Builders of small feeders, indexing tables and screw axes buy our amplifiers and cables, but must buy the motor elsewhere.
We want our own 400 W AC servo motor that bolts into the same places.

1. Volume: 60,000 a year. Factory cost: at most 70 euros each, tooling apart.
2. Rating: 1.3 N m continuous at 3000 rpm, 3.8 N m peak, 4500 rpm at most. This holds in 40 °C air on an aluminium plate of 250 x 250 x 6 mm, with at most 80 K winding rise (class B). No holding brake.
3. Amplifier: 200 to 230 V supply, 2.7 A continuous, 8.1 A peak.
4. Rotor inertia: at most 0.55 kg cm².
5. Shaft load: 245 N across its end and 98 N along it, either way. Bearings last 20,000 h at 3000 rpm.
6. Mounting: 60 x 60 mm face, four M5 screws on a 70 mm circle put in from the motor's side, pilot 50 h7 x 3 mm. Plain shaft 14 h6, ending 30 mm from the face.
7. Size: at most 115 mm behind the face and 46 mm from axis to top, shipping covers included. At most 1.7 kg.
8. Position: at least 100,000 counts a turn, sent over a 5 V serial line.
9. Our cable plugs, both on top, cables leaving toward the shaft end:
   - Power: four 1 mm pins in a row at 3.6 mm, opening 14 x 6 mm, M2 screws at ±(10.2, 6.1). The plug covers 27 x 18 mm. Earth makes first.
   - Signal: nine 0.8 mm pins, three by three at 2.2 mm, opening 9.4 mm square, M2 screws at ±(7.9, -4). The cable is 6 mm thick.
10. IP55 with plugs fitted, except at the shaft's passage. Insulation to IEC 60034-1, tested at 1500 V AC.
11. We machine, wind and assemble. Suppliers cast, forge, extrude, stamp, sinter, mould plastics and rubber, bend sheet and wire, and populate boards.

The designer's answer:

### What the amplifier and the machine fix

The amplifier gives 2.7 A, so the motor needs 1.3 / 2.7 = 0.48 N m/A. The peak asks for nearly the same, 3.8 / 8.1 = 0.47. At 3000 rpm, 1.3 N m is 408 W.

The other limits pull against each other. Torque grows with the rotor's diameter squared times its length, and inertia with the fourth power of the diameter. A thick rotor is too heavy to turn and a thin one makes the motor too long.

### A thin rotor and short end turns

The rotor is 32.8 mm over its magnets and 54.7 mm long with its end plates. Taken as solid, at 7.7 g/cm³, it weighs 356 g, and 356 x 1.64² / 2 gives 0.48 kg cm². The shaft's ends and the bearing rings add about 0.05. A 38 mm rotor of equal torque would have 0.64 and fail.

A distributed winding would stand out some 15 mm at each end of the stack. One coil round each tooth stands out 3.8 mm. The motor is 105 mm long with these coils and would be about 127 mm with the others, over the limit. I take twelve teeth and ten poles.

### Forty-seven turns on a tooth

Four coils of 47 turns make a phase of 188. Each tooth carries about 0.29 mWb, which gives 0.54 N m/A. That flux is about 1.3 T in teeth 4.8 mm wide and a stack 48 mm long, counting the narrower end sheets. At 4500 rpm the back EMF is about 207 V peak between lines, against 283 V from a 200 V supply.

The peak sets the stack's length. At 8.1 A, with magnets at 100 °C, I estimate that a 43 mm stack would give 3.75 N m, just short of 3.8. The 48 mm give 3.75 x 48 / 43 = 4.19 N m.

In a closed ring the finished coils come within about 0.5 mm of each other, so no wire guide gets between them. Separate teeth would solve that, but mean twelve loose stacks to align. Instead each sheet is punched as a ring, and its yoke is sheared between the teeth up to eleven webs 0.4 mm thick. Opened straight, the stack leaves a 4 mm lane for winding. It is then closed and welded at the one seam. The sheets are 0.35 mm electrical steel, stamped.

Moulded insulators grip the tooth ends, where the last eight sheets are set back by 0.8 mm a side. Polyester liners lap their skirts, so the way from wire to iron there is about 2.7 mm; the terminals' wraps keep 1.5 mm from the frame. A ring-shaped board joins the coils in star.

### Getting the heat out

A phase has 1.62 ohm cold and about 2.23 hot. For 1.3 N m it takes 1.3 / 0.54 = 2.4 A, so the copper loses 3 x 2.4² x 2.23 = 39 W. The stack is therefore shrunk into an aluminium frame with 0.09 mm of grip. An 80 K rise takes back 11e-6 x 56 x 80 = 0.05 mm. The remaining 0.04 mm still holds about 110 N m, against 4.2. For 45 W in a 43 mm stack I estimate a winding rise of 76 K, so it should stay below that here.

### Magnets that stay on and do not cog

Two rows of ten crowned neodymium magnets are glued between low ribs on a laminated core. Twelve teeth and ten poles cog every 6°, so the rows stand 3° apart and oppose each other. One lamination serves both halves: the rear half is turned over.

At 4500 rpm a 3.9 g magnet pulls outward with about 13 N. A 0.2 mm glass wrap holds it at a few MPa. It leaves an air gap of 0.4 mm in the 34 mm bore.

### The front bearing sets the shaft

The load acts 34 mm in front of the front bearing's middle, and the bearings stand 71.5 mm apart. The front one bears 245 x 105.5 / 71.5 = 362 N. Pulled outward, it also takes 98 N and the 40 N of the wave washer. The equivalent load is 0.56 x 362 + 1.9 x 138 = 465 N. A 6202 with 7.65 kN lasts about 25,000 h at 3000 rpm; the lighter 6002 lasts about 11,000 h and fails. Pushed inward, the shaft is held by the press fit of the front inner ring: 0.01 mm of grip gives about 35 MPa on 460 mm², which at a friction of 0.12 holds 1.9 kN.

The rear 6001 floats under the wave washer, so heat cannot jam the pair. The shaft is C45 with ground seats. Its weakest loaded section is the 13.5 mm relief at the output seat, where 245 N x 27 mm gives 27 MPa in bending. Even trebled by the notch, that is 82 MPa, against some 250 that turning C45 endures.

### Three housings, each made the cheap way

The cost aim rules out milling the housings from solid.

- **Frame:** its section is constant, so it is extruded in 6063. A die casting would need draft along the bore and channels.
- **Front flange:** it is pressed from iron powder with its bore and mounting holes, then turned. Die-cast aluminium is lighter, but over 60 K its bearing seat would open 0.02 mm more than the ring.
- **Rear bracket:** it has a deep ring-shaped recess and a pilot for the cover, so it is die cast in A380.

The M5 screws take the corners. Channels of 5.25 mm radius round their axes leave 1 mm beside an 8.5 mm head. Four M3 x 80 screws beside the channels clamp all three housings, with 5.3 mm of thread in the flange. Four more hold the cover.

### Counting a turn

A 14-bit magnetic chip gives 16,384 counts and misses the target. An optical disc of 512 lines, interpolated 256 times, gives 131,072. A microcontroller on the encoder board interpolates and keeps the commutation angle, and a line driver beside it sends the count. The receiver stands 0.5 mm behind the disc. The aluminium housing outgrows the shaft there by about 0.05 mm over 60 K, which the gap absorbs.

### Two plugs on one face

The power socket sits on the frame and the signal socket on a pad of the cover. If the signal socket stood straight, its cable's middle would pass 2.4 mm from the power plug, less than half its thickness. Turned by 8°, it passes at 4.9 mm and leaves 1.9 mm of air.

The phase contacts run through a window in the frame into spring clips on the ring board, so the power socket comes off from outside. The earth contact is a stud screwed into the frame, and leads the phases by 0.9 mm. Inside the cover, five harness wires have slack for opening it. Nitrile seals lie under the cover and both sockets, squeezed by 19 and 23 %. Sealant closes the housings' spigots.

### Bought parts, assembly and service

Bearings, magnets, disc, emitter, receiver, microcontroller, line driver, board connectors and screws are bought.

1. The stator is wound, soldered to its board, varnished and shrunk in. A dowel clocks it so that the clips lie under the window.
2. The power socket is plugged in.
3. The rotor goes in with the flange and front bearing, then the rear bracket.
4. The disc is centred while the shaft turns in its own bearings, and the commutation angle is stored on the encoder board.
5. The harness is plugged in and the cover closed.

The cover opens with four screws. A new disc or board needs the angle measured again.

### Check against the brief

- **Continuous torque, 4500 rpm and winding rise:** to be tested. The estimate, at most 76 K, leaves little under 80, and must be confirmed with the iron's loss counted.
- **Peak torque:** not shown yet. The estimate, 4.19 N m at 8.1 A with magnets at 100 °C, is a tenth over the need; it needs a field calculation and is to be tested.
- **Amplifier:** the back EMF fits, with 207 V against 283 V, but colder magnets and the winding's own drop must still be added; the currents are to be tested with the torques.
- **Inertia:** met by calculation, 0.48 + 0.05 = 0.53 kg cm², against 0.55; the gaps between magnets make it less.
- **Shaft load and life:** met by calculation for fatigue, about 25,000 h against 20,000. The grease's life is still to be worked out.
- **Mounting:** met (60 mm square, holes on 70 mm, pilot 50 h7 x 3, shaft 14 h6 ending at 30 mm), with one catch. The signal socket's pad overhangs the path of one M5 head by about 0.5 mm, so that screw goes in through the open side of its channel; a 4 mm key still passes under the pad.
- **Size:** met, 105 mm long against 115, and 41.3 mm from axis to top over the power cap, against 46.
- **Mass:** met at about 1.5 kg, against 1.7: stator 0.5, rotor 0.4, housings 0.35, the rest 0.2.
- **Counts:** 131,072 by calculation, against 100,000, sent by a 5 V serial driver. The board's 3.3 V regulator, for the receiver and the microcontroller, is not drawn yet. The microcontroller's program is still to be written, and accuracy is to be tested.
- **Plugs:** pins, openings and screws have the brief's sizes, and earth leads by 0.9 mm. The sockets' keys and barriers must be checked against the real cable plugs.
- **IP55 and 1500 V:** to be tested.
- **Cost at 60,000 a year:** not costed; the 70 euros need quotes before release. The extruded frame, pressed flange, shared lamination die and headed contacts serve it.

Weak spots still open: only the front bearing's own seal closes the shaft's passage. There is no temperature sensor, so the amplifier must limit the current, and to 2.5 A when it lasts: at 2.7 A the copper would lose 49 W. The amplifier's maker must confirm that it can, or a thermistor must be added. One socket screw has just 2.3 mm of thread in the frame, and must be tightened to just 0.15 N m, a third of what strips it.

design.py (build123d, millimetres) builds the pieces and their assembly, and ends with product, the parts list, where each made piece names the folder of its shop programs. Its other words: bodies: what moves as one, the first standing still; joins: how the copies of a body hold; joints: a tree, each at 0 in the pose drawn; flexible: thin and springy; cables: drawn only; order: each copy with the way it comes from, and how far; show: about six seconds of the product at work; stands: false if it is held, hung or bolted down; mounted: what a wall, door or bench holds; in_place: wound, tied or threaded where it sits; yearly: how many are made in a year; spec: the ratings, loads, sizes and flows of such a product; drives: what moves each axis; tools: tool points with their payload. Part 1 of 2:

FILE: design.py
"""400 W AC servo motor with a 60 mm flange, twelve teeth, ten poles and an optical encoder.

Pieces on the shaft's axis are drawn as seen from the rear: x to the right, y up, z from the mounting face to the rear.
"""

import functools
import math

from build123d import *


# ---------------------------------------------------------------- outside
SQUARE = 60
FLANGE_T = 7
FLANGE_CORNER = 5
EAR_SINK = 1.5  # the seats of the mounting screws lie below the frame's end
MOUNT_PCD, MOUNT_HOLE = 70, 5.8  # standard 60 mm servo flange, for M5 screws
PILOT_D, PILOT_H = 50, 3  # standard 60 mm servo flange, 50 h7
FLAT = 19.5  # half the width of a side, between two corner channels
CHANNEL_R = 5.25
EDGE_R = 0.6
BRACKET_Z = 75.5
COVER_Z = 80.5
LENGTH = 105
STEP_OUT, STEP_IN, STEP_R = 22.5, 12.5, 3  # the cover's notches round the screw heads
EAR_T = 4.5
GUARD_FROM, GUARD_TO = 5, 7.3  # walls behind the body screws, from the cover's rim
POCKET_ROOF, POCKET_R = 30.3, 0.5  # over the head of the body screw under the pad
SCREW_FAR, SCREW_NEAR = 26.6, 16.6
BODY_SCREWS = [(-SCREW_FAR, SCREW_NEAR), (-SCREW_NEAR, -SCREW_FAR), (SCREW_FAR, -SCREW_NEAR), (SCREW_NEAR, SCREW_FAR)]
COVER_SCREWS = [(y, x) for x, y in BODY_SCREWS]
M3_CLEAR = 3.4
LEAST_DRAFT, COVER_DRAFT, MOULD_DRAFT, CAST_DRAFT, CORE_DRAFT, PUNCH_DRAFT = 0.6, 0.7, 1, 1.5, 3, 8

# ---------------------------------------------------------------- fits
LEAD_IN = 0.4
SLIP = 0.02
SHRINK_FIT = 0.09  # the warm frame gives 0.05 of it back
PRESS_FIT = 0.04  # u6
JOURNAL_GRIP = 0.01  # the middle of m5
FINE_PLAY, MOULD_PLAY = 0.01, 0.15
CAST_STOCK, SINTER_STOCK = 0.5, 0.3

# ---------------------------------------------------------------- stator
TEETH = 12
STATOR_D, STATOR_BORE = 56, 34
SHEET, SHEETS, END_SHEETS = 0.35, 137, 8  # the last eight at each end are set back for the insulators' skirts
STACK = SHEET * SHEETS
STACK_Z = 16.8
STACK_END = STACK_Z + STACK
TOOTH_W = 4.8
SHOE_BACK, SLOT_FLOOR = 17.9, 24.5  # along a tooth, from the axis
SLOT_MOUTH, SLOT_R = 2, 0.45
HINGE_AT, HINGE_SLOT = 27.3, (0.7, 1.5, 0.2)  # leaves a web of 0.4, which is strained by 9 % when the strip lies straight
SHEARED, SHEAR_END = 0.02, 27  # the gap of a cut without scrap, and where it ends
SEAM_ANGLE, SEAM_TONGUE = 255, (26.5, 0.4)  # where the strip's ends meet; the tongue's radius and height
WELD_GROOVE_AT, WELD_GROOVE_D = 28.1, 2.3
DOWEL_D, DOWEL_L, DOWEL_X, DOWEL_TIP, DOWEL_Z = 2, 4, -2, 27, 63.7  # clocks the stator to the power socket
DOWEL_GROOVE, DOWEL_GROOVE_AT = (2.05, 2, 0.2), 27.9
FRONT_BORE = 55.2  # its end is the shoulder that the stack stops on
FILM, LINER_PROUD, LINER_NOTCH, LINER_PLAY = 0.125, 2.5, 3.4, 0.2
FLAPS_MEET = 23.3  # along a tooth, where two coils stand 2 apart
SKIRT_T, SKIRT_DEEP, SKIRT_END = 0.8, 2.6, 5.4  # the liner laps the skirt, and the way from wire to iron is 2.7 long
INSULATOR_FOOT, INSULATOR_H, INSULATOR_R = 0.8, 4.6, 26.8
CHEEK_T, INNER_CHEEK, OUTER_CHEEK, OUTER_CHEEK_H = 0.8, 4.4, 6.45, 3.3  # thickness, half widths and the outer one's height
TERMINAL_POST, TERMINAL_GRIP = (2, 4.7, 2.4), 0.09  # the ridges of a pin's knurl bite so far
TERMINAL_D, TERMINAL_L, TERMINAL_X, TERMINAL_Y = 0.6, 5.5, 25.5, 1.5  # wraps and lands keep 1.5 from the frame
WIRE, ENAMEL, WIRE_PITCH, WIRE_BEND, LEAD_BEND = 0.55, 0.01, 0.6, 1, 0.6
WRAP_Z, WRAP_PITCH, WRAP_QUARTERS, LEAD_SLOPE = 3.8, 0.7, 6, 60
LAYER_SIDE, LAYER_END, CLIMB = 0.52, 0.6, 0.06  # layers nest beside the tooth and cross over its ends
LAYERS = [20, 20, 20, 20, 14]  # half turns: 47 turns in all
FIRST_TURN = (SLOT_FLOOR - FILM - WIRE_PITCH / 2 - 0.025, TOOTH_W / 2 + FILM + WIRE_PITCH / 2)
RING_BOARD_Z, RING_BOARD_T = STACK_END + INSULATOR_H, 1  # 0.8 over the end turns
RING_BOARD_D, RING_BOARD_BORE, TERMINAL_HOLE = 54, 35, 0.9
CLIP_Y, CLIP_L, CLIP_H, CLIP_T, CLIP_JAW, CLIP_FLARE = 20.7, 3, 2.8, 0.2, 0.8, 0.3

# ---------------------------------------------------------------- rotor
POLES = 10
STAGGER = 3  # between the two rows of magnets, against cogging
CORE_D, CORE_BORE = 26.8, 16
CORE_SHEETS = 142  # each half is 0.35 longer than its row of magnets, so that no magnet is pinched
CORE_L = SHEET * CORE_SHEETS
CORE_Z = STACK_Z - (CORE_L - STACK) / 2
CORE_END = CORE_Z + CORE_L
RIB_W, RIB_H, RIB_R = 0.6, 0.6, 0.18
CORE_KEYWAY, CORE_TAB = (3, 1), (2.85, 0.8)  # width and depth, in line with the encoder's key
MAGNET_T, MAGNET_EDGE, MAGNET_L = 3, 1.4, 24.5
WRAP_T = 0.2
ROTOR_D = CORE_D + 2 * MAGNET_T
BALANCE_T = 2.5
BALANCE_HOLES, BALANCE_HOLE, BALANCE_PCD = 10, 2.5, 24
SHAFT_D, SHAFT_OUT = 14, 30  # standard 60 mm servo shaft, 14 h6
COLLAR_D, REAR_SHOULDER_D = 19, 15.5
STUB_D, STUB_Z, STUB_END = 8, 83.5, 94.2
RELIEF_W, RELIEF_DEEP = 1.2, 0.25
KEY_B, KEY_L, KEY_SHAFT, KEY_HUB, KEY_Z = 2, 8, 1.2, 1, 89.3  # DIN 6885 A 2 x 2 x 8
STUB_THREAD, STUB_DRILL = 7, 8.5
CENTRE_HOLE, STUB_CENTRE = 3, 4

# ---------------------------------------------------------------- bearings and their housings
FRONT_BEARING = (15, 35, 11, 21.4)  # 6202: bore, outside, width, inner ring
REAR_BEARING = (12, 28, 8, 17.1)  # 6001
FRONT_BEARING_Z, REAR_BEARING_Z = -1.5, 71.5
BALL_PLAY = 0.03
COLLAR_Z = FRONT_BEARING_Z + FRONT_BEARING[2]
RING_PROUD = 0.15  # so that the retainer clamps the narrowest bearing too
BOSS_END = COLLAR_Z - RING_PROUD
RING_RELIEF_D, RING_RELIEF = 29, 0.4  # the shoulder touches the outer ring only
SHAFT_GAP = 0.3
FRONT_PASSAGE = 19  # takes the sleeve that presses the inner ring on
RETAINER_D, RETAINER_BORE, RETAINER_T, RETAINER_PCD = 52, 30, 2, 42
RETAINER_PLAY, RIM_END = 0.2, BOSS_END + 1  # the rim centres the retainer
SUNK_HEAD = 6.72  # ISO 10642 M3; flush heads keep 1.5 from the coils
RETAINER_THREAD, RETAINER_DRILL = 5.5, 7
WAVE_OD, WAVE_ID, WAVE_T, WAVE_HIGH = 27.6, 23, 0.3, 1.4
WAVE_Z = REAR_BEARING_Z + REAR_BEARING[2]
SPIGOT_H = 1.5
REAR_BOSS_D, REAR_BOSS_Z = 33, 71
RECESS_D, WEB_Z = 53.5, 78
PLATEAU_Z, ROOT_R = 82, 0.5
ENCODER_PILOT_D, ENCODER_PILOT_Z = 34, 83.5

# ---------------------------------------------------------------- encoder
HUB_D, HUB_FLANGE_D, HUB_FLANGE_T, HUB_END = 12, 19, 1.8, 94.5
DISC_D, DISC_T, DISC_Z, DISC_PLAY = 30, 1, 93, 0.2  # the play is the room for centring it
TRACK_R, OPTICS_ANGLE = 13, 225
OPTICAL_GAP = 0.5
BASE_WALL, BASE_FLOOR_Z, BASE_FLOOR_T, BASE_HOLE = 2, 87, 1.5, 15
POST_R, POST_D, POST_ANGLES, POST_HOLE = 21, 6, (0, 180, 270), 2.7
CRUSH_RIB_R, CRUSH, CRUSH_ANGLES = 0.8, 0.02, (45, 165, 285)
PEG_D, PEG_HOLE, PEG_R, PEG_ANGLES = 1.5, 1.55, 18, (135, 315)
LAMP_D, LAMP_H, LAMP_FLANGE, LAMP_LEAD, LAMP_PITCH = 4.7, 5.2, (5.4, 0.4), 1.4, 2.54  # TO-46 can with a lens
LAMP_TUBE_D, LAMP_TUBE_END = 6.6, 90.6
BOARD_Z, BOARD_T, BOARD_D, BOARD_BORE, BOARD_EAR = 95.4, 1.6, 44, 11, 3.5
RECEIVER_SIZE = 5
INTERPOLATOR, INTERPOLATOR_AT = (5, 5, 0.9), (13, -6)
LINE_DRIVER, LINE_DRIVER_AT = (4.9, 3, 1.1), (5, -12.5)
HEADER_AT, HARNESS_WAYS, LAMP_HEADER_R, LAMP_WAYS = (4.5, 10.5), 5, 14, 2
HEADER_DEEP, HEADER_H, HEADER_ENDS, HARNESS_PITCH = 4.05, 4.25, 4.5, 1.25  # JST GH, side entry
PLUG_DEEP, PLUG_H, PLUG_IN = 5.7, 2.6, 3
HARNESS_WIRE, HARNESS_LOOP = 0.8, (-8.5, 86.5, 4.5)  # the loop's left side, front and bends

COVER_WALL, COVER_END = 2.5, 2.2
COVER_PLAY = 0.25  # on the bracket's pilot
COVER_LIP, CORD_GROOVE, CORD_D = 0.9, 1.05, 1.3  # the cord is squeezed by 19 %
SOCKET_SEAL, REBATE_W, REBATE_DEEP = (0.8, 1.5), 1.25, 1.15  # width and height; squeezed by 23 %
PAD_TOP, PAD_UNDER = 32, 28.3
PAD_LEFT, PAD_RIGHT, PAD_FRONT, PAD_KNEE, PAD_CORNER = -4.8, 23.9, 81.3, 91, 3
PANEL_LEFT, PANEL_END, PANEL_DEEP = -10.7, 102, 0.2
ENCODER_X, ENCODER_Z, ENCODER_TURN = 10, 93.5, 8  # turned, so that its cable passes the power plug
RIDGE, RIDGE_W, RIDGE_H, RIDGE_GAP = (26, 18.8, 4.6), 1.15, 0.7, 7.4
WELL, WELL_FLOOR = (9.2, 11.4, 1), 18.5
PAD_CORE, PAD_CORE_AT, PAD_CORE_DEEP = (2, 6, 0.9), (7.4, -4.7), 9.5  # keeps the corner under the socket from sinking
ENCODER_FLANGE, ENCODER_FLANGE_T = (23.2, 16, 3.2), 1
ENCODER_BODY, ENCODER_BODY_H = (21, 14, 2.2), 6
ENCODER_MOUTH, ENCODER_FLOOR = (9.4, 9.4, 1), 1.5
ENCODER_EAR, ENCODER_INSERT, ENCODER_SEAT = (7.4, 1.5), (7.9, -4), 1.2
ENCODER_PILOT, ENCODER_RIB = (1.4, 4.4), (3, 26.7)  # diameter and depth; width and height over the axis
SIGNAL_PIN, SIGNAL_PITCH = 0.8, 2.2
POWER_X, POWER_Z = -5.9, 66.5
POWER_BASE, POWER_BASE_H = (27.2, 18), 3.4
POWER_EAR = (10.2, 6.1)
POWER_BODY, POWER_BODY_H = (15.8, 8.2, 1), 9.2
POWER_MOUTH, POWER_FLOOR = (14, 6, 0.5), 4.2
POWER_PIN, POWER_PITCH, BARRIER = 1, 3.6, (0.8, 1.6)  # over a barrier the creepage is 5.8
PHASE_TIP, EARTH_TIP = 7.9, 8.8  # the earth makes first and breaks last
CRANK, CRANK_Z, CRANK_BEND, TAIL_END = (-2.5, -5.6), 1.8, 1, -11.6  # from a pin to its tail
SHEATH_W, SHEATH_H = 2.7, 6.7  # round the three tails, through the frame's window
POWER_GASKET, POWER_GASKET_AT = (13, 12.3, 2.5), (-0.6, -0.8)  # the inside of the seal's groove
EARTH_THREAD, EARTH_SHANK, EARTH_NECK, EARTH_HEX = 2, 3.6, (1.5, 0.6), (3, 1)
SLEEVE, SLEEVE_FLANGE = (2.2, 3, 1.4), (4, 0.5)  # bore, outside and height; takes the screw's preload off the plastic
SOCKET_SCREW = (2, 4, 3, 2)  # thread, length, and the head's diameter and height
CAP_WALL, CAP_GRIP = 0.8, 0.2
POWER_CAP_ROOF, ENCODER_CAP_ROOF = (2.1, 1.1), (3.8, 1)  # width and rise of the sloping margin

ON_BASE = (Align.CENTER, Align.CENTER, Align.MIN)


# ================================================================ shared outlines
def polar(radius, degrees, across=0):
    a = math.radians(degrees)
    return radius * math.cos(a) - across * math.sin(a), radius * math.sin(a) + across * math.cos(a)


def grown(size, by):
    """A rounded rectangle (width, depth, corner), larger all round."""
    return size[0] + 2 * by, size[1] + 2 * by, max(size[2] + by, 0.3)


def half_section(points):
    """The (radius, z) outline of a round piece, to revolve."""
    with BuildSketch(Plane.XZ) as section:
        Polygon(*points, align=None)
    return section.sketch


def notch_middle(screw):
    """The middle of a square of half the motor's width whose inner corner is the notch round this screw."""
    return tuple(math.copysign((STEP_OUT if abs(v) == SCREW_FAR else STEP_IN) + SQUARE / 4, v) for v in screw)


def is_corner(edge, part):
    one, other = (face.normal_at(edge.center()) for face in part.faces() if edge in face.edges())
    return one.dot(other) < 0.99


def body_prism(z, height, angle=0, inset=0, notched=(), rounding=EDGE_R):
    """The square with its four corner channels, notched round the given screws, from z toward the rear with this draft."""
    cut = SQUARE / 2 + 2 * inset
    with BuildPart() as prism:
        with BuildSketch(Plane.XY.offset(z)):
            Rectangle(SQUARE - 2 * inset, SQUARE - 2 * inset)
            with GridLocations(2 * FLAT + SQUARE / 2, 2 * FLAT + SQUARE / 2, 2, 2):
                RectangleRounded(cut, cut, CHANNEL_R + inset, mode=Mode.SUBTRACT)
            for screw in notched:
                with Locations(notch_middle(screw)):
                    RectangleRounded(cut, cut, STEP_R + inset, mode=Mode.SUBTRACT)
        extrude(amount=height)
        fillet([edge for edge in prism.edges().filter_by(Axis.Z) if is_corner(edge, prism.part)], rounding)
        if angle:
            draft(prism.faces().sort_by(Axis.Z)[1:-1], Plane.XY.offset(z), angle)
    return prism.part


ALL_SCREWS = BODY_SCREWS + COVER_SCREWS
POWER_SEAT_PLANE = Plane((POWER_X, SQUARE / 2, POWER_Z), x_dir=(1, 0, 0), z_dir=(0, 1, 0))
ENCODER_SEAT_PLANE = Plane((ENCODER_X, PAD_TOP, ENCODER_Z), x_dir=(polar(1, ENCODER_TURN)[0], 0, polar(1, ENCODER_TURN)[1]), z_dir=(0, 1, 0))
POWER_SCREWS = [(POWER_EAR[0], -POWER_EAR[1]), (-POWER_EAR[0], POWER_EAR[1])]  # one hole is blind, the other lies behind the stack
POWER_INSERTS = [(x, -y) for x, y in POWER_SCREWS]
ENCODER_SCREWS, ENCODER_INSERTS = ([(x, y), (-x, -y)] for x, y in (ENCODER_EAR, ENCODER_INSERT))
POWER_PINS = [(POWER_PITCH * (k - 1.5), 0) for k in range(4)]  # earth, U, V, W
SIGNAL_PINS = [(SIGNAL_PITCH * i, SIGNAL_PITCH * j) for j in (-1, 0, 1) for i in (-1, 0, 1)]
TAILS = [(x + CRANK[0], y + CRANK[1]) for x, y in POWER_PINS[1:]]
SHEATH_L = 2 * POWER_PITCH + SHEATH_W
WINDOW = (SHEATH_L + 2 * MOULD_PLAY, SHEATH_W + 2 * MOULD_PLAY)
DOWEL_AT = (DOWEL_X - POWER_X, POWER_Z - DOWEL_Z)
CLIPS = [(POWER_X + x, CLIP_Y) for x, _ in TAILS]
TERMINALS = [(TERMINAL_X, TERMINAL_Y), (TERMINAL_X, -TERMINAL_Y)]  # a coil's start and finish
TOOTH_ANGLES = [360 / TEETH * k for k in range(TEETH)]
ROW_TURNS = (-STAGGER / 2, STAGGER / 2)
MAGNET_ANGLES = [turn + 360 / POLES * k for turn in ROW_TURNS for k in range(POLES)]
POSTS = [polar(POST_R, angle) for angle in POST_ANGLES]
OPTICS = polar(TRACK_R, OPTICS_ANGLE)
PEGS = [polar(PEG_R, angle) for angle in PEG_ANGLES]
RETAINER_SCREWS = [polar(RETAINER_PCD / 2, 90 * k) for k in range(4)]
MOUNT_HOLES = [polar(MOUNT_PCD / 2, 45 + 90 * k) for k in range(4)]


# ================================================================ housing
PILOT_R, SPIGOT_R = (PILOT_D - SLIP) / 2, (FRONT_BORE - SLIP) / 2
RIM_R = (RETAINER_D + RETAINER_PLAY) / 2
FLANGE_BORE = [
    (FRONT_PASSAGE / 2 + LEAD_IN, -PILOT_H), (FRONT_PASSAGE / 2, -PILOT_H + LEAD_IN),
    (FRONT_PASSAGE / 2, FRONT_BEARING_Z - RING_RELIEF), (RING_RELIEF_D / 2, FRONT_BEARING_Z - RING_RELIEF),
    (RING_RELIEF_D / 2, FRONT_BEARING_Z), (FRONT_BEARING[1] / 2, FRONT_BEARING_Z),
    (FRONT_BEARING[1] / 2, BOSS_END - LEAD_IN), (FRONT_BEARING[1] / 2 + LEAD_IN, BOSS_END),
    (RIM_R, BOSS_END), (RIM_R, RIM_END - LEAD_IN), (RIM_R + LEAD_IN, RIM_END)]


def ear_seats():
    """The four sunk seats of the mounting screws."""
    with BuildPart() as seats:
        with BuildSketch(Plane.XY.offset(FLANGE_T - EAR_SINK)):
            with GridLocations(2 * FLAT + SQUARE / 2, 2 * FLAT + SQUARE / 2, 2, 2):
                RectangleRounded(SQUARE / 2 - 0.3, SQUARE / 2 - 0.3, CHANNEL_R)
        extrude(amount=EAR_SINK + SINTER_STOCK, taper=-PUNCH_DRAFT)
    return seats.part


def make_front_flange():
    with BuildPart() as flange:
        with BuildSketch():
            RectangleRounded(SQUARE, SQUARE, FLANGE_CORNER)
        extrude(amount=FLANGE_T)
        add(ear_seats(), mode=Mode.SUBTRACT)
        revolve(half_section([(0, -PILOT_H), (PILOT_R - LEAD_IN, -PILOT_H), (PILOT_R, -PILOT_H + LEAD_IN), (PILOT_R, 0), (0, 0)]))
        revolve(half_section([(0, FLANGE_T), (SPIGOT_R, FLANGE_T), (SPIGOT_R, RIM_END - LEAD_IN), (SPIGOT_R - LEAD_IN, RIM_END), (0, RIM_END)]))
        revolve(half_section([(0, -PILOT_H), *FLANGE_BORE, (0, RIM_END)]), mode=Mode.SUBTRACT)  # seat for a 6202 bearing, 35 H6
        with Locations(*MOUNT_HOLES):
            Hole(MOUNT_HOLE / 2)
        with Locations(*BODY_SCREWS):
            Hole(1.5)  # M3
        with Locations(*[(x, y, BOSS_END) for x, y in RETAINER_SCREWS]):
            Hole(1.5, RETAINER_THREAD)  # M3
            Hole(1.25, RETAINER_DRILL)
    return flange.part


FRAME_BORE = [
    (FRONT_BORE / 2 + LEAD_IN, FLANGE_T), (FRONT_BORE / 2, FLANGE_T + LEAD_IN), (FRONT_BORE / 2, STACK_Z),
    (STATOR_D / 2, STACK_Z), (STATOR_D / 2, BRACKET_Z - LEAD_IN), (STATOR_D / 2 + LEAD_IN, BRACKET_Z)]
SOCKET_THREAD, SOCKET_DRILL, THROUGH_WALL = 4, 5, 6


def make_frame():
    with BuildPart() as frame:
        add(body_prism(FLANGE_T, BRACKET_Z - FLANGE_T))
        revolve(half_section([(0, FLANGE_T), *FRAME_BORE, (0, BRACKET_Z)]), mode=Mode.SUBTRACT)
        with Locations(*BODY_SCREWS):
            Hole(M3_CLEAR / 2)
        with BuildSketch(POWER_SEAT_PLANE):  # the window for the contacts' tails, the earth's M2 thread and the dowel's hole
            with Locations(TAILS[1]):
                SlotOverall(*WINDOW)
            with Locations(POWER_PINS[0]):
                Circle(EARTH_THREAD / 2)
            with Locations(DOWEL_AT):
                Circle(DOWEL_D / 2)
        extrude(amount=-THROUGH_WALL, mode=Mode.SUBTRACT)
        with Locations(POWER_SEAT_PLANE), Locations(*POWER_SCREWS):
            Hole(SOCKET_SCREW[0] / 2, SOCKET_THREAD)  # M2
            Hole(0.8, SOCKET_DRILL)
    return frame.part


REAR_SEAT_R = (REAR_BEARING[1] + FINE_PLAY) / 2  # the outer ring slides, 28 H7
BRACKET_BORE = [
    (REAR_SEAT_R + LEAD_IN, REAR_BOSS_Z), (REAR_SEAT_R, REAR_BOSS_Z + LEAD_IN), (REAR_SEAT_R, WAVE_Z + WAVE_HIGH),
    (REAR_BEARING[0] / 2 + SHAFT_GAP, WAVE_Z + WAVE_HIGH), (REAR_BEARING[0] / 2 + SHAFT_GAP, ENCODER_PILOT_Z)]
REAR_SPIGOT_R, ENCODER_PILOT_R = (STATOR_D - SLIP) / 2, (ENCODER_PILOT_D - SLIP) / 2
SPIGOT_Z = BRACKET_Z - SPIGOT_H


def bracket_recess():
    """The ring-shaped room behind the connection board, between the bearing's boss and the spigot."""
    lean = math.tan(math.radians(CORE_DRAFT))
    inner, outer = REAR_BOSS_D / 2, RECESS_D / 2
    with BuildSketch(Plane.XZ) as recess:
        Polygon((inner - lean, REAR_BOSS_Z - 1), (outer + lean * (SPIGOT_Z - REAR_BOSS_Z + 1), REAR_BOSS_Z - 1),
                (outer - lean * (WEB_Z - SPIGOT_Z), WEB_Z), (inner + lean * (WEB_Z - REAR_BOSS_Z), WEB_Z), align=None)
        fillet(recess.vertices().group_by(Axis.Y)[-1], 0.8)
    return recess.sketch


def bracket_plateau(stock=0):
    """The pilot for the cover."""
    return body_prism(COVER_Z, PLATEAU_Z + stock - COVER_Z, CORE_DRAFT, COVER_WALL + COVER_PLAY, ALL_SCREWS)


def plateau_root(bracket):
    return next(face for face in bracket.faces().filter_by(Plane.XY) if abs(face.center().Z - COVER_Z) < 1e-6).inner_wires()[0].edges()


def make_rear_bracket():
    with BuildPart() as bracket:
        add(body_prism(BRACKET_Z, COVER_Z - BRACKET_Z, CAST_DRAFT))
        add(bracket_plateau())
        fillet(plateau_root(bracket.part), ROOT_R)
        revolve(half_section([(0, PLATEAU_Z), (ENCODER_PILOT_R, PLATEAU_Z), (ENCODER_PILOT_R, ENCODER_PILOT_Z - LEAD_IN),
                              (ENCODER_PILOT_R - LEAD_IN, ENCODER_PILOT_Z), (0, ENCODER_PILOT_Z)]))
        revolve(half_section([(0, REAR_BOSS_Z), (REAR_BOSS_D / 2 + 1, REAR_BOSS_Z), (REAR_BOSS_D / 2 + 1, SPIGOT_Z), (REAR_SPIGOT_R - LEAD_IN, SPIGOT_Z),
                              (REAR_SPIGOT_R, SPIGOT_Z + LEAD_IN), (REAR_SPIGOT_R, BRACKET_Z), (0, BRACKET_Z)]))
        revolve(bracket_recess(), mode=Mode.SUBTRACT)
        revolve(half_section([(0, REAR_BOSS_Z), *BRACKET_BORE, (0, ENCODER_PILOT_Z)]), mode=Mode.SUBTRACT)  # seat for a 6001 bearing
        with Locations(*BODY_SCREWS):
            Hole(M3_CLEAR / 2)
        with Locations(*COVER_SCREWS):
            Hole(1.5)  # M3
        with Locations(*POSTS):
            Hole(1.25)  # M2.5
    return bracket.part


def make_bearing_retainer():
    with BuildPart() as retainer:
        with BuildSketch():
            Circle(RETAINER_D / 2)
            Circle(RETAINER_BORE / 2, mode=Mode.SUBTRACT)
        extrude(amount=RETAINER_T)
        with Locations(*[(x, y, RETAINER_T) for x, y in RETAINER_SCREWS]):
            CounterSinkHole(M3_CLEAR / 2, SUNK_HEAD / 2, counter_sink_angle=90)
    return retainer.part


# ================================================================ stator
HALF_PITCH = 180 / TEETH


def slot_corners(inset):
    """The corners of a slot at a tooth's shoe and root, inset from the iron; x runs along the tooth."""
    return [(SHOE_BACK + inset, TOOTH_W / 2 + inset), (SLOT_FLOOR - inset, TOOTH_W / 2 + inset)]


def beside_middle(x, off):
    """The point at x along a tooth that lies this far off the middle of the slot."""
    return x, (x * math.sin(math.radians(HALF_PITCH)) - off) / math.cos(math.radians(HALF_PITCH))


def both_sides(corners):
    """Corners (along a tooth, across it, radius) and their images beyond the middle of the slot, which is turned to lie along x."""
    side = [(*polar(along, HALF_PITCH, -across), radius) for along, across, radius in corners]
    return side + [(x, -y, radius) for x, y, radius in reversed(side) if y > 1e-6]


MOUTH = [(*beside_middle(x, SLOT_MOUTH / 2), 0.2) for x in (STATOR_BORE / 2 - 1, SHOE_BACK)]
SLOT = both_sides(MOUTH + [(*corner, SLOT_R) for corner in (*slot_corners(0), beside_middle(SLOT_FLOOR, 0))])
END_FLOOR, END_FLANK = slot_corners(-SKIRT_T)[1]  # in an end sheet the insulator takes the place of the shoes
END_SLOT = both_sides([(STATOR_BORE / 2 - 1, END_FLANK, 0.2), (END_FLOOR, END_FLANK, SLOT_R + SKIRT_T), (END_FLOOR, SKIRT_END + 0.1, SLOT_R)])


def rounded_polygon(corners):
    with BuildSketch() as shape:
        with BuildLine():
            FilletPolyline(*[c[:2] for c in corners], radius=[c[2] for c in corners], close=True)
        make_face()
    return shape.sketch


def band(line, inset):
    """A strip of even width between line(0) and line(inset), round in the slot's corners."""
    with BuildSketch() as strip:
        with BuildLine():
            FilletPolyline(*line(0), radius=SLOT_R)
            FilletPolyline(*line(inset), radius=SLOT_R - inset)
            Line(line(0)[0], line(inset)[0])
            Line(line(0)[-1], line(inset)[-1])
        make_face()
    return strip.sketch


HINGE_ANGLES = [angle + HALF_PITCH for angle in TOOTH_ANGLES if angle + HALF_PITCH != SEAM_ANGLE]
HINGE_CUT = [(SLOT_FLOOR, 0), (SHEAR_END, 0)]
SEAM_CUT = [(SLOT_FLOOR, 0), (SEAM_TONGUE[0] - SEAM_TONGUE[1], 0), SEAM_TONGUE, (SEAM_TONGUE[0] + SEAM_TONGUE[1], 0), (SHEAR_END, 0)]
YOKE_CUTS = [(angle, HINGE_CUT) for angle in HINGE_ANGLES] + [(SEAM_ANGLE, SEAM_CUT)]


def make_tooth_strip(slot_outline):
    """Twelve teeth, jointed by eleven thin webs at the rim. It is punched as a ring, opened straight for winding, closed again and welded."""
    slot = rounded_polygon(slot_outline)
    with BuildPart() as lamination:
        with BuildSketch():
            Circle((STATOR_D + SHRINK_FIT) / 2)
            Circle(STATOR_BORE / 2, mode=Mode.SUBTRACT)
            with PolarLocations(0, TEETH, HALF_PITCH):
                add(slot, mode=Mode.SUBTRACT)
            with Locations(*[Rot(0, 0, angle) * Pos(HINGE_AT, 0) for angle in HINGE_ANGLES]):
                RectangleRounded(*HINGE_SLOT, mode=Mode.SUBTRACT)
            for angle, cut in YOKE_CUTS:
                outline = [(x, y - SHEARED / 2) for x, y in cut] + [(x, y + SHEARED / 2) for x, y in reversed(cut)]
                Polygon(*[polar(x, angle, y) for x, y in outline], align=None, mode=Mode.SUBTRACT)
            with Locations(polar(WELD_GROOVE_AT, SEAM_ANGLE)):
                Circle(WELD_GROOVE_D / 2, mode=Mode.SUBTRACT)
            with Locations((DOWEL_X, DOWEL_GROOVE_AT)):
                RectangleRounded(*DOWEL_GROOVE, mode=Mode.SUBTRACT)
        extrude(amount=SHEET)
    return lamination.part


def make_stator_lamination():
    return make_tooth_strip(SLOT)


def make_end_lamination():
    return make_tooth_strip(END_SLOT)


def liner_line(inset):
    """Round one side of a coil; the two flaps are folded over the wire after winding, and part the phases."""
    off = inset + SHEARED / 2
    flap_end = lambda x: tuple(a + b for a, b in zip(beside_middle(x, 0), polar(0, HALF_PITCH, -off)))
    return [flap_end(FLAPS_MEET - LINER_PLAY / 2), beside_middle(SHOE_BACK + inset, off), *slot_corners(inset),
            beside_middle(SLOT_FLOOR - inset, off), flap_end(FLAPS_MEET + LINER_PLAY / 2)]


def make_slot_liner():  # stands proud of the stack, except where the wire turns over the saddles
    with BuildPart() as liner:
        extrude(band(liner_line, FILM), amount=STACK / 2 + LINER_PROUD, both=True)
        with BuildSketch(Plane.XZ.offset(-LINER_NOTCH)):
            with GridLocations(0, STACK - 2 * LINER_PLAY + 2 * LINER_PROUD + 1, 1, 2):
                Rectangle(STATOR_D, 2 * LINER_PROUD + 1)
        extrude(amount=LINER_NOTCH, mode=Mode.SUBTRACT)
    return liner.part


def skirt_line(inset):
    return [(SHOE_BACK + inset, INNER_CHEEK), *slot_corners(inset), (SLOT_FLOOR - inset, SKIRT_END)]


def make_tooth_insulator():  # its skirts grip the set-back end of a tooth; x runs along the tooth
    skirt, outward = band(skirt_line, -SKIRT_T), (Align.MIN, Align.CENTER)
    with BuildPart() as insulator:
        with BuildSketch(Plane.YZ.offset(SHOE_BACK - SKIRT_T)) as section:  # the saddle that the wire bends over
            Rectangle(TOOTH_W + 2 * FILM, INSULATOR_FOOT, align=(Align.CENTER, Align.MIN))
            fillet(section.vertices().group_by(Axis.Y)[-1], INSULATOR_FOOT - 0.05)
        extrude(amount=SLOT_FLOOR - SHOE_BACK + 2 * SKIRT_T)
        with BuildSketch():  # the foot on the yoke
            Circle(INSULATOR_R)
            with Locations((SLOT_FLOOR, 0)):
                Rectangle(4, 2 * OUTER_CHEEK, align=outward, mode=Mode.INTERSECT)
        extrude(amount=INSULATOR_FOOT)
        with BuildSketch():  # the inner cheek
            with Locations((SHOE_BACK - CHEEK_T, 0)):
                Rectangle(CHEEK_T, 2 * INNER_CHEEK, align=outward)
        extrude(amount=INSULATOR_H, taper=LEAST_DRAFT)
        on_foot = Plane((SLOT_FLOOR, 0, INSULATOR_FOOT))
        with BuildSketch(on_foot):  # the outer cheek, open in the middle for the coil's start and the terminals
            with GridLocations(0, OUTER_CHEEK + LINER_NOTCH, 1, 2):
                Rectangle(CHEEK_T, OUTER_CHEEK - LINER_NOTCH, align=outward)
        extrude(amount=INSULATOR_H - INSULATOR_FOOT, taper=LEAST_DRAFT)
        with BuildSketch(Plane.XY.offset(OUTER_CHEEK_H)):  # the way for the finish; the board rests on what is left
            with Locations((SLOT_FLOOR, 0)):
                Rectangle(3 * CHEEK_T, 2 * (OUTER_CHEEK - 1))
        extrude(amount=INSULATOR_H, taper=-LEAST_DRAFT, mode=Mode.SUBTRACT)
        with BuildSketch(on_foot):
            Rectangle(*TERMINAL_POST[:2], align=outward)
        extrude(amount=TERMINAL_POST[2] - INSULATOR_FOOT, taper=LEAST_DRAFT)
        with BuildSketch(Plane.XY.offset(INSULATOR_FOOT)):
            with Locations(*TERMINALS):
                Circle((TERMINAL_D - TERMINAL_GRIP) / 2)
        extrude(amount=TERMINAL_POST[2], mode=Mode.SUBTRACT)
        with BuildSketch():
            add(skirt)
            mirror(about=Plane.XZ)
        extrude(amount=SKIRT_DEEP, dir=(0, 0, -1))
    return insulator.part


def coil_legs():
    """(layer, x, y) of each pass of the wire through a slot; the layers run inward and outward in turn."""
    legs, x = [], FIRST_TURN[0]
    for layer, count in enumerate(LAYERS):
        for k in range(count):
            x += WIRE_PITCH / 2 * (1 if layer % 2 else -1) if k else 0
            legs.append((layer, x, (FIRST_TURN[1] + LAYER_SIDE * layer) * (-1) ** len(legs)))
    return legs


def coil_lines():
    """(point, way, radius of the next bend) of each line that the wire follows, from the start's terminal round the tooth to the finish's."""
    def wrap(terminal, quarters):
        return [(Vector(*terminal, STACK + WRAP_Z - abs(k) * WRAP_PITCH / 4) + Vector(polar(LEAD_BEND, 180 - 90 * k)), Vector(polar(1, 90 - 90 * k)), LEAD_BEND) for k in quarters]

    legs, rearward, beside = coil_legs(), Vector(0, 0, 1), TERMINAL_X - LEAD_BEND
    lines = wrap(TERMINALS[0], range(-WRAP_QUARTERS, 1))
    lines += [(Vector(beside, FIRST_TURN[1], STACK), -rearward, LEAD_BEND),
              (Vector((beside + FIRST_TURN[0]) / 2, FIRST_TURN[1], STACK + INSULATOR_FOOT + 0.4), -rearward.rotate(Axis.Y, LEAD_SLOPE), LEAD_BEND)]
    for (layer, x, y), (onward, next_x, _) in zip(legs, legs[1:]):
        side, over = math.copysign(1, y), INSULATOR_FOOT + WIRE_PITCH / 2 + LAYER_END * (layer + onward) / 2
        climb = CLIMB * (onward - layer) * (1 if layer % 2 else -1)  # it climbs to the next layer against the cheek
        lines += [(Vector(x, y), -rearward * side, WIRE_BEND), (Vector((x + next_x) / 2 + climb, 0, -over if side > 0 else STACK + over), Vector(0, -side), WIRE_BEND)]
    lines += [(Vector(*legs[-1][1:]), rearward, LEAD_BEND), (Vector(*legs[-1][1:], STACK + WRAP_Z), Vector(1, 0), LEAD_BEND)]
    return lines + wrap(TERMINALS[1], range(WRAP_QUARTERS + 1))


def coil_runs():
    """(start, end, way, radius of the next bend) of each straight; the wire steps sideways in the bends."""
    lines = coil_lines()
    runs, start = [], lines[0][0]
    for (a, way, radius), (b, onward, _) in zip(lines, lines[1:]):
        normal, setback = way.cross(onward), radius * math.tan(math.radians(way.get_angle(onward) / 2))
        along = lambda other: (b - a).cross(other).dot(normal) / normal.dot(normal)
        runs.append((start, a + way * (along(onward) - setback), way, radius))
        start = b + onward * (along(way) + setback)
    return runs + [(start, start, *lines[-1][1:])]


def make_coil():
    runs = coil_runs()
    with BuildPart() as coil:
        with BuildLine() as wire:
            add([Edge.make_line(start, end) for start, end, *_ in runs if (end - start).length > 1e-3])
            for (_, end, way, radius), (start, _, onward, _) in zip(runs, runs[1:]):
                handle = 4 / 3 * radius * math.tan(math.radians(way.get_angle(onward) / 4))
                add(Edge.make_bezier(end, end + way * handle, start - onward * handle, start))
        with BuildSketch(Plane(runs[0][0], z_dir=runs[0][2])):
            Circle(WIRE / 2 + ENAMEL)
        sweep(path=Wire.combine(wire.edges())[0])
    return coil.part


def make_connection_board():  # joins the twelve coils in star
    with BuildPart() as board:
        with BuildSketch():
            Circle(RING_BOARD_D / 2)
            Circle(RING_BOARD_BORE / 2, mode=Mode.SUBTRACT)
            with PolarLocations(0, TEETH), Locations(*TERMINALS):
                Circle(TERMINAL_HOLE / 2, mode=Mode.SUBTRACT)
        extrude(amount=RING_BOARD_T)
    return board.part


# ================================================================ rotor
FRONT_JOURNAL_R = (FRONT_BEARING[0] + JOURNAL_GRIP) / 2
REAR_JOURNAL_R = (REAR_BEARING[0] + JOURNAL_GRIP) / 2
CORE_SEAT_R = (CORE_BORE + PRESS_FIT) / 2
OUTPUT_R, STUB_R = (SHAFT_D - FINE_PLAY) / 2, (STUB_D - SLIP) / 2
COLLAR_END, CORE_SEAT_END = CORE_Z - BALANCE_T, CORE_END + BALANCE_T + 0.5
# The ground seats, as (radius, from, to), and the reliefs in front of their shoulders
SEATS = [(OUTPUT_R, -SHAFT_OUT, -PILOT_H - RELIEF_W), (FRONT_JOURNAL_R, -PILOT_H, COLLAR_Z - RELIEF_W), (CORE_SEAT_R, COLLAR_END + RELIEF_W, CORE_SEAT_END),
         (REAR_JOURNAL_R, REAR_BEARING_Z + RELIEF_W, STUB_Z), (STUB_R, STUB_Z + RELIEF_W, STUB_END)]
RELIEFS = [(OUTPUT_R, -PILOT_H - RELIEF_W), (FRONT_JOURNAL_R, COLLAR_Z - RELIEF_W), (CORE_SEAT_R, COLLAR_END), (REAR_JOURNAL_R, REAR_BEARING_Z), (STUB_R, STUB_Z)]


def shaft_outline(stock=0):
    """(radius, z) from the output end to the encoder's stub, with stock on the ground seats."""
    out, front, core, rear, stub = (seat[0] + stock for seat in SEATS)
    c, b = LEAD_IN, 0.3
    return [(out - 0.5 - stock, -SHAFT_OUT), (out, -SHAFT_OUT + 0.5 + stock), (out, -PILOT_H), (front, -PILOT_H + front - out), (front, COLLAR_Z),
            (COLLAR_D / 2 - b, COLLAR_Z), (COLLAR_D / 2, COLLAR_Z + b), (COLLAR_D / 2, COLLAR_END - b), (COLLAR_D / 2 - b, COLLAR_END), (core, COLLAR_END),
            (core, CORE_SEAT_END - 4 * stock), (REAR_SHOULDER_D / 2, CORE_SEAT_END + 1), (REAR_SHOULDER_D / 2, REAR_BEARING_Z), (rear, REAR_BEARING_Z),
            (rear, STUB_Z - c - stock), (rear - c - stock, STUB_Z), (stub, STUB_Z), (stub, STUB_END - c - stock), (stub - c - stock, STUB_END)]


def make_shaft():
    with BuildPart() as shaft:
        centre = [(0, -SHAFT_OUT + CENTRE_HOLE / 2 / math.tan(math.radians(30))), (CENTRE_HOLE / 2, -SHAFT_OUT)]
        rear_centre = [(STUB_CENTRE / 2, STUB_END), (0, STUB_END - STUB_CENTRE / 2 / math.tan(math.radians(30)))]
        revolve(half_section(centre + shaft_outline() + rear_centre))
        for radius, z in RELIEFS:
            revolve(half_section([(radius - RELIEF_DEEP, z), (radius + 0.1, z), (radius + 0.1, z + RELIEF_W), (radius - RELIEF_DEEP, z + RELIEF_W)]), mode=Mode.SUBTRACT)
        with BuildSketch(Plane((STUB_D / 2 - KEY_SHAFT, 0, KEY_Z), x_dir=(0, 0, 1), z_dir=(1, 0, 0))):
            SlotOverall(KEY_L, KEY_B)
        extrude(amount=KEY_B, mode=Mode.SUBTRACT)
        with BuildSketch(Plane((CORE_BORE / 2 - CORE_KEYWAY[1], 0, (CORE_Z + REAR_BEARING_Z) / 2), x_dir=(0, 0, 1), z_dir=(1, 0, 0))):
            SlotCenterToCenter(REAR_BEARING_Z - CORE_Z, CORE_KEYWAY[0])
        extrude(amount=2 * CORE_KEYWAY[1], mode=Mode.SUBTRACT)
        with Locations((0, 0, STUB_END)):
            Hole(1.5, STUB_THREAD)  # M3
            Hole(1.25, STUB_DRILL)
    return shaft.part


def make_rotor_lamination():  # its poles stand half the stagger off its tab, and the rear half of the stack is turned over
    with BuildPart() as lamination:
        with BuildSketch():
            Circle(CORE_D / 2)
            with PolarLocations(CORE_D / 2, POLES, 180 / POLES + ROW_TURNS[0]):  # ribs that locate the magnets
                RectangleRounded(2 * RIB_H, RIB_W, RIB_R)
            Circle(CORE_BORE / 2, mode=Mode.SUBTRACT)
            with Locations((CORE_BORE / 2, 0)):
                RectangleRounded(2 * CORE_TAB[1], CORE_TAB[0], RIB_R)
        extrude(amount=SHEET)
    return lamination.part


def make_balance_plate():  # its holes are opened to balance the rotor
    with BuildPart() as plate:
        with BuildSketch():
            Circle(ROTOR_D / 2)
            Circle(CORE_BORE / 2, mode=Mode.SUBTRACT)
            with PolarLocations(BALANCE_PCD / 2, BALANCE_HOLES):
                Circle(BALANCE_HOLE / 2, mode=Mode.SUBTRACT)
        extrude(amount=BALANCE_T)
    return plate.part


def make_magnet():  # crowned, for a sinusoidal field
    seat = CORE_D / 2
    foot, edge = (polar(r, 180 / POLES, -RIB_W / 2 - 0.05) for r in (math.sqrt(seat**2 - (RIB_W / 2 + 0.05) ** 2), seat + MAGNET_EDGE))
    low = lambda point: (point[0], -point[1])
    with BuildPart() as magnet:
        with BuildSketch():
            with BuildLine():
                ThreePointArc(low(foot), (seat, 0), foot)
                Line(foot, edge)
                ThreePointArc(edge, (seat + MAGNET_T, 0), low(edge))
                Line(low(edge), low(foot))
            make_face()
        extrude(amount=MAGNET_L, dir=(0, 0, 1))
    return magnet.part


def make_tube(bore, outside, length):
    with BuildPart() as tube:
        Cylinder(outside / 2, length, align=ON_BASE)
        Hole(bore / 2)
    return tube.part


def make_magnet_wrap():  # glass tape, wound on over the magnets and both plates
    return make_tube(ROTOR_D, ROTOR_D + 2 * WRAP_T, CORE_L + 2 * BALANCE_T)


# ================================================================ encoder
HUB_OUTLINE = [
    (HUB_D / 2 - 0.3, STUB_Z), (HUB_D / 2, STUB_Z + 0.3), (HUB_D / 2, DISC_Z - HUB_FLANGE_T), (HUB_FLANGE_D / 2, DISC_Z - HUB_FLANGE_T),
    (HUB_FLANGE_D / 2, DISC_Z), (HUB_D / 2, DISC_Z), (HUB_D / 2, HUB_END - 0.3), (HUB_D / 2 - 0.3, HUB_END)]


def make_encoder_hub():
    with BuildPart() as hub:
        revolve(half_section([*HUB_OUTLINE, (STUB_D / 2, HUB_END), (STUB_D / 2, STUB_Z + 0.3), (STUB_D / 2 + 0.3, STUB_Z)]))
        with BuildSketch(Plane.XY.offset(STUB_Z)):
            Rectangle(STUB_D / 2 + KEY_HUB, KEY_B, align=(Align.MIN, Align.CENTER))
        extrude(amount=HUB_END - STUB_Z, mode=Mode.SUBTRACT)
    return hub.part


def make_code_disc():
    return make_tube(HUB_D + DISC_PLAY, DISC_D, DISC_T)


def base_underside():
    """The hollows of the encoder base that open toward the bracket."""
    with BuildPart() as hollows:
        with BuildSketch(Plane.XY.offset(PLATEAU_Z)):  # goes over the bracket's pilot
            Circle(ENCODER_PILOT_D / 2 + 0.17)
        extrude(amount=BASE_FLOOR_Z - PLATEAU_Z, taper=MOULD_DRAFT)
        with BuildSketch(Plane.XY.offset(PLATEAU_Z)):  # three crush ribs centre it there without play
            with Locations(*[polar(ENCODER_PILOT_R - CRUSH + CRUSH_RIB_R, angle) for angle in CRUSH_ANGLES]):
                Circle(CRUSH_RIB_R)
        extrude(amount=BASE_FLOOR_Z - PLATEAU_Z, taper=-LEAST_DRAFT, mode=Mode.SUBTRACT)
        with BuildSketch(Plane.XY.offset(PLATEAU_Z)):  # the way for the emitter's wires
            with Locations(polar(ENCODER_PILOT_D / 2 + 1, OPTICS_ANGLE)):
                Rectangle(5, 4.4, rotation=OPTICS_ANGLE)
        extrude(amount=4, taper=CORE_DRAFT)
        with BuildSketch(Plane.XY.offset(BASE_FLOOR_Z)):  # the hub's passage
            Circle(BASE_HOLE / 2)
        extrude(amount=BASE_FLOOR_T, taper=MOULD_DRAFT)
        with BuildSketch(Plane.XY.offset(BASE_FLOOR_Z)):  # the emitter's seat
            with Locations(OPTICS):
                Circle(LAMP_D / 2 + 0.08)
        extrude(amount=LAMP_TUBE_END - BASE_FLOOR_Z, taper=LEAST_DRAFT)
        with BuildSketch(Plane.XY.offset(PLATEAU_Z)):
            with Locations(*POSTS):
                Circle(POST_HOLE / 2 + 0.15)
        extrude(amount=BOARD_Z - PLATEAU_Z, taper=LEAST_DRAFT)
    return hollows.part


def make_encoder_base():  # holds the emitter, shields the disc and carries the board
    floor_top = BASE_FLOOR_Z + BASE_FLOOR_T
    with BuildPart() as base:
        with BuildSketch(Plane.XY.offset(PLATEAU_Z)):
            Circle(ENCODER_PILOT_D / 2 + BASE_WALL + 0.2)
        extrude(amount=BOARD_Z - PLATEAU_Z, taper=MOULD_DRAFT)
        with BuildSketch(Plane.XY.offset(PLATEAU_Z)):
            with Locations(*POSTS):
                Circle(POST_D / 2 + 0.2)
        extrude(amount=BOARD_Z - PLATEAU_Z, taper=MOULD_DRAFT)
        with BuildSketch(Plane.XY.offset(BOARD_Z)):  # the disc's room
            Circle(ENCODER_PILOT_D / 2)
        extrude(amount=floor_top - BOARD_Z, taper=MOULD_DRAFT, mode=Mode.SUBTRACT)
        with BuildSketch(Plane.XY.offset(floor_top)):  # the emitter's tube runs into the wall
            with Locations(OPTICS):
                Circle(LAMP_TUBE_D / 2)
                Rectangle(ENCODER_PILOT_D / 2 - TRACK_R + 0.2, LAMP_TUBE_D, rotation=OPTICS_ANGLE, align=(Align.MIN, Align.CENTER))
        extrude(amount=LAMP_TUBE_END - floor_top, taper=MOULD_DRAFT)
        with BuildSketch(Plane.XY.offset(BOARD_Z)):  # two pegs locate the board, and with it the receiver
            with Locations(*PEGS):
                Circle(PEG_D / 2)
        extrude(amount=BOARD_T + LEAD_IN)
        chamfer(base.edges().group_by(Axis.Z)[-1], 0.3)
        add(base_underside(), mode=Mode.SUBTRACT)
    return base.part


def board_outline():
    with BuildSketch() as outline:
        Circle(BOARD_D / 2)
        with Locations(*POSTS):
            Circle(BOARD_EAR)
        fillet([v for v in outline.vertices() if abs(Vector(v).length - BOARD_D / 2) < 1e-3], 1)
        Circle(BOARD_BORE / 2, mode=Mode.SUBTRACT)
    return outline.sketch


def make_encoder_board():
    with BuildPart() as board:
        extrude(board_outline(), amount=BOARD_T)
        with Locations(*POSTS):
            Hole(POST_HOLE / 2)
        with Locations(*PEGS):
            Hole(PEG_HOLE / 2)
    return board.part


# ================================================================ cover
def pad_outline():
    """The socket's pad, seen from above; its right side runs in toward the rear, parallel to the socket."""
    rear = LENGTH + 0.3
    right_rear = PAD_RIGHT - (rear - PAD_KNEE) * math.tan(math.radians(ENCODER_TURN))
    corners = [(PAD_LEFT, -PAD_FRONT, PAD_CORNER), (PAD_LEFT, -rear, PAD_CORNER), (right_rear, -rear, 0.2), (PAD_RIGHT, -PAD_KNEE, 30), (PAD_RIGHT, -PAD_FRONT, PAD_CORNER)]
    return Plane((0, PAD_UNDER - 0.5, 0), x_dir=(1, 0, 0), z_dir=(0, 1, 0)) * rounded_polygon(corners)


@functools.cache
def cover_room():
    screw = ENCODER_SEAT_PLANE.from_local_coords(ENCODER_SCREWS[1])
    with BuildPart() as room:
        add(body_prism(COVER_Z, LENGTH - COVER_END - COVER_Z, COVER_DRAFT, COVER_WALL, ALL_SCREWS))
        add(body_prism(COVER_Z, CORD_GROOVE, MOULD_DRAFT, COVER_LIP, ALL_SCREWS))
        with BuildSketch(Plane.XY.offset(screw.Z - ENCODER_RIB[0] / 2)):  # a rib closes the floor of the left screw's hole
            with Locations((screw.X, ENCODER_RIB[1])):
                RectangleRounded(ENCODER_RIB[0], 3, 0.5, align=(Align.CENTER, Align.MIN))
        extrude(amount=LENGTH - screw.Z, taper=-COVER_DRAFT, mode=Mode.SUBTRACT)
    return room.part


@functools.cache
def head_pockets():
    """The rooms for the heads of the body screws, in front of their guards; the last lies under the pad."""
    far = STEP_IN + SQUARE / 2
    under_pad = rounded_polygon([(STEP_IN, STEP_OUT, STEP_R), (far, STEP_OUT, POCKET_R), (far, POCKET_ROOF, POCKET_R), (STEP_IN, POCKET_ROOF, POCKET_R)])
    with BuildPart() as pockets:
        with BuildSketch(Plane.XY.offset(COVER_Z)):
            with Locations(*[notch_middle(screw) for screw in BODY_SCREWS[:3]]):
                RectangleRounded(SQUARE / 2 + 0.2, SQUARE / 2 + 0.2, STEP_R)
            add(under_pad)
        extrude(amount=GUARD_FROM, taper=CORE_DRAFT)
    return pockets.part


def over_pad(top):
    """Seen from the side, what lies over the pad's underside, which rises toward the rear for draft."""
    with BuildSketch(Plane.YZ) as side:
        Polygon((PAD_UNDER, COVER_Z), (top, COVER_Z), (top, LENGTH), (PAD_UNDER + 0.3, LENGTH), align=None)
    return side.sketch

def pad_core():
    with BuildPart() as core:
        with BuildSketch(ENCODER_SEAT_PLANE):
            with Locations(PAD_CORE_AT):
                RectangleRounded(*PAD_CORE)
        extrude(amount=-PAD_CORE_DEEP, taper=MOULD_DRAFT)
    return core.part


def make_encoder_cover():
    with BuildPart() as pad:
        extrude(pad_outline(), amount=PAD_TOP - PAD_UNDER + 0.5, dir=(0, 1, 0), taper=MOULD_DRAFT)
        extrude(over_pad(PAD_TOP + 1), amount=SQUARE / 2, both=True, mode=Mode.INTERSECT)
    with BuildPart() as cover:
        add(body_prism(COVER_Z, LENGTH - COVER_Z, COVER_DRAFT, notched=COVER_SCREWS + BODY_SCREWS[:3]))
        fillet(cover.faces().sort_by(Axis.Z)[-1].edges(), 0.25)
        add(body_prism(COVER_Z, GUARD_TO, COVER_DRAFT, notched=COVER_SCREWS))
        add(body_prism(COVER_Z, EAR_T, COVER_DRAFT))
        with BuildSketch(Plane.XZ.offset(-SQUARE / 2 - 1)):  # a shallow flat beside the pad
            Polygon((PANEL_LEFT, COVER_Z), (0, COVER_Z), (0, PANEL_END), (PANEL_LEFT, PANEL_END), align=None)
        extrude(amount=1 + 0.25 + PANEL_DEEP, mode=Mode.SUBTRACT)
        add(pad.part)
        with BuildSketch(ENCODER_SEAT_PLANE):  # the ridge round the socket, open at the rear to drain
            RectangleRounded(*RIDGE)
            RectangleRounded(*grown(RIDGE, -RIDGE_W), mode=Mode.SUBTRACT)
            Rectangle(RIDGE_GAP, RIDGE[1], align=(Align.CENTER, Align.MAX), mode=Mode.SUBTRACT)
        extrude(amount=RIDGE_H)
        add(cover_room(), mode=Mode.SUBTRACT)
        add(head_pockets(), mode=Mode.SUBTRACT)
        with BuildSketch(ENCODER_SEAT_PLANE):  # the well for the harness
            RectangleRounded(*WELL)
        extrude(amount=WELL_FLOOR - PAD_TOP, taper=MOULD_DRAFT, mode=Mode.SUBTRACT)
        add(pad_core(), mode=Mode.SUBTRACT)
        with BuildSketch(ENCODER_SEAT_PLANE):  # the rebate for the socket's seal
            RectangleRounded(*grown(WELL, REBATE_W))
        extrude(amount=-REBATE_DEEP, mode=Mode.SUBTRACT)
        with BuildSketch(ENCODER_SEAT_PLANE):  # pilot holes for the socket's screws
            with Locations(*ENCODER_SCREWS):
                Circle(ENCODER_PILOT[0] / 2)
        extrude(amount=-ENCODER_PILOT[1], taper=LEAST_DRAFT, mode=Mode.SUBTRACT)
        with BuildSketch(Plane.XY.offset(COVER_Z)):
            with Locations(*COVER_SCREWS):
                Circle(M3_CLEAR / 2)
        extrude(amount=EAR_T, taper=COVER_DRAFT, mode=Mode.SUBTRACT)
    return cover.part


def make_cover_seal():  # a round cord, moulded to the cover's outline
    line = body_prism(0, CORD_D / 2, inset=COVER_LIP + MOULD_PLAY + CORD_D / 2, notched=ALL_SCREWS, rounding=0.9).faces().sort_by(Axis.Z)[-1].outer_wire()
    with BuildPart() as seal:
        with BuildSketch(Plane(line @ 0, x_dir=(0, 0, 1), z_dir=line % 0)):
            Circle(CORD_D / 2)
        sweep(path=line)
    return seal.part


# ================================================================ sockets; z is up from the face that they sit on
def make_frame_seal(opening):
    inside = grown(opening, (REBATE_W - SOCKET_SEAL[0]) / 2)
    with BuildPart() as seal:
        with BuildSketch():
            RectangleRounded(*grown(inside, SOCKET_SEAL[0]))
            RectangleRounded(*inside, mode=Mode.SUBTRACT)
        extrude(amount=SOCKET_SEAL[1])
    return seal.part


def make_power_seal():
    return make_frame_seal(POWER_GASKET)


def make_encoder_seal():
    return make_frame_seal(WELL)


def power_inserts():
    """What the power socket is moulded round: its three phase contacts and the sleeves of its screws."""
    contact, sleeve = make_power_contact(), make_socket_sleeve()
    return [Pos(*at) * contact for at in POWER_PINS[1:]] + [Pos(*at) * sleeve for at in POWER_SCREWS]


def power_underside():
    """The seal's groove, and the rooms for the earth contact's hexagon and the dowel's end."""
    hexagon = EARTH_HEX[0] + 0.8
    with BuildPart() as hollows:
        with BuildSketch():
            with Locations(POWER_GASKET_AT):
                RectangleRounded(*grown(POWER_GASKET, REBATE_W))
                RectangleRounded(*POWER_GASKET, mode=Mode.SUBTRACT)
            with Locations(POWER_PINS[0]):
                Circle(hexagon / 2)
                Rectangle(hexagon / 2, hexagon, align=(Align.MAX, Align.CENTER))
            with Locations(DOWEL_AT):
                Circle(DOWEL_D / 2 + MOULD_PLAY)
        extrude(amount=REBATE_DEEP)
    return hollows.part


def make_power_socket():
    x, y, inserts = POWER_BASE[0] / 2, POWER_BASE[1] / 2, power_inserts()
    with BuildPart() as socket:
        extrude(rounded_polygon([(-x, -y, 0.8), (x, -y, 0.8), (x, y, 0.8), (-x + 1, y, 0.8), (-x, y - 2.5, 0.8)]), amount=POWER_BASE_H, dir=(0, 0, 1), taper=MOULD_DRAFT)
        fillet(socket.faces().sort_by(Axis.Z)[-1].edges(), 0.3)
        with BuildSketch(Plane.XY.offset(POWER_BASE_H)):
            RectangleRounded(*POWER_BODY)
        extrude(amount=POWER_BODY_H - POWER_BASE_H, taper=LEAST_DRAFT)
        with BuildSketch(Plane.XY.offset(POWER_BODY_H)):  # the plug's room, with a key at the earth contact
            RectangleRounded(*POWER_MOUTH)
            with Locations((POWER_PINS[0][0], POWER_MOUTH[1] / 2)):
                RectangleRounded(1.2, 2, 0.3, mode=Mode.SUBTRACT)
        extrude(amount=POWER_FLOOR - POWER_BODY_H, taper=MOULD_DRAFT, mode=Mode.SUBTRACT)
        with BuildSketch(Plane.XY.offset(POWER_FLOOR)):  # a barrier between each two pins
            with GridLocations(POWER_PITCH, 0, len(POWER_PINS) - 1, 1):
                Rectangle(BARRIER[0], POWER_MOUTH[1] + 0.4)
        extrude(amount=BARRIER[1], taper=LEAST_DRAFT)
        with BuildSketch():  # the sheath
            with Locations(TAILS[1]):
                SlotOverall(SHEATH_L, SHEATH_W)
        extrude(amount=-SHEATH_H, taper=LEAST_DRAFT)
        chamfer(socket.faces().sort_by(Axis.Z)[0].edges(), 0.25)
        add(power_underside(), mode=Mode.SUBTRACT)
        with Locations((*POWER_PINS[0], POWER_FLOOR)):  # the earth contact's passage
            Hole(POWER_PIN / 2 + MOULD_PLAY, POWER_FLOOR)
        add(inserts, mode=Mode.SUBTRACT)
        with Locations(*POWER_INSERTS):
            Hole(1.5)  # M2 inserts for the plug's screws
        with Locations(*[(x, y, POWER_BASE_H) for x, y in POWER_SCREWS]):
            CounterBoreHole(SLEEVE[0] / 2, SOCKET_SCREW[2] / 2 + 0.1, POWER_BASE_H - SLEEVE[2])
    return socket.part
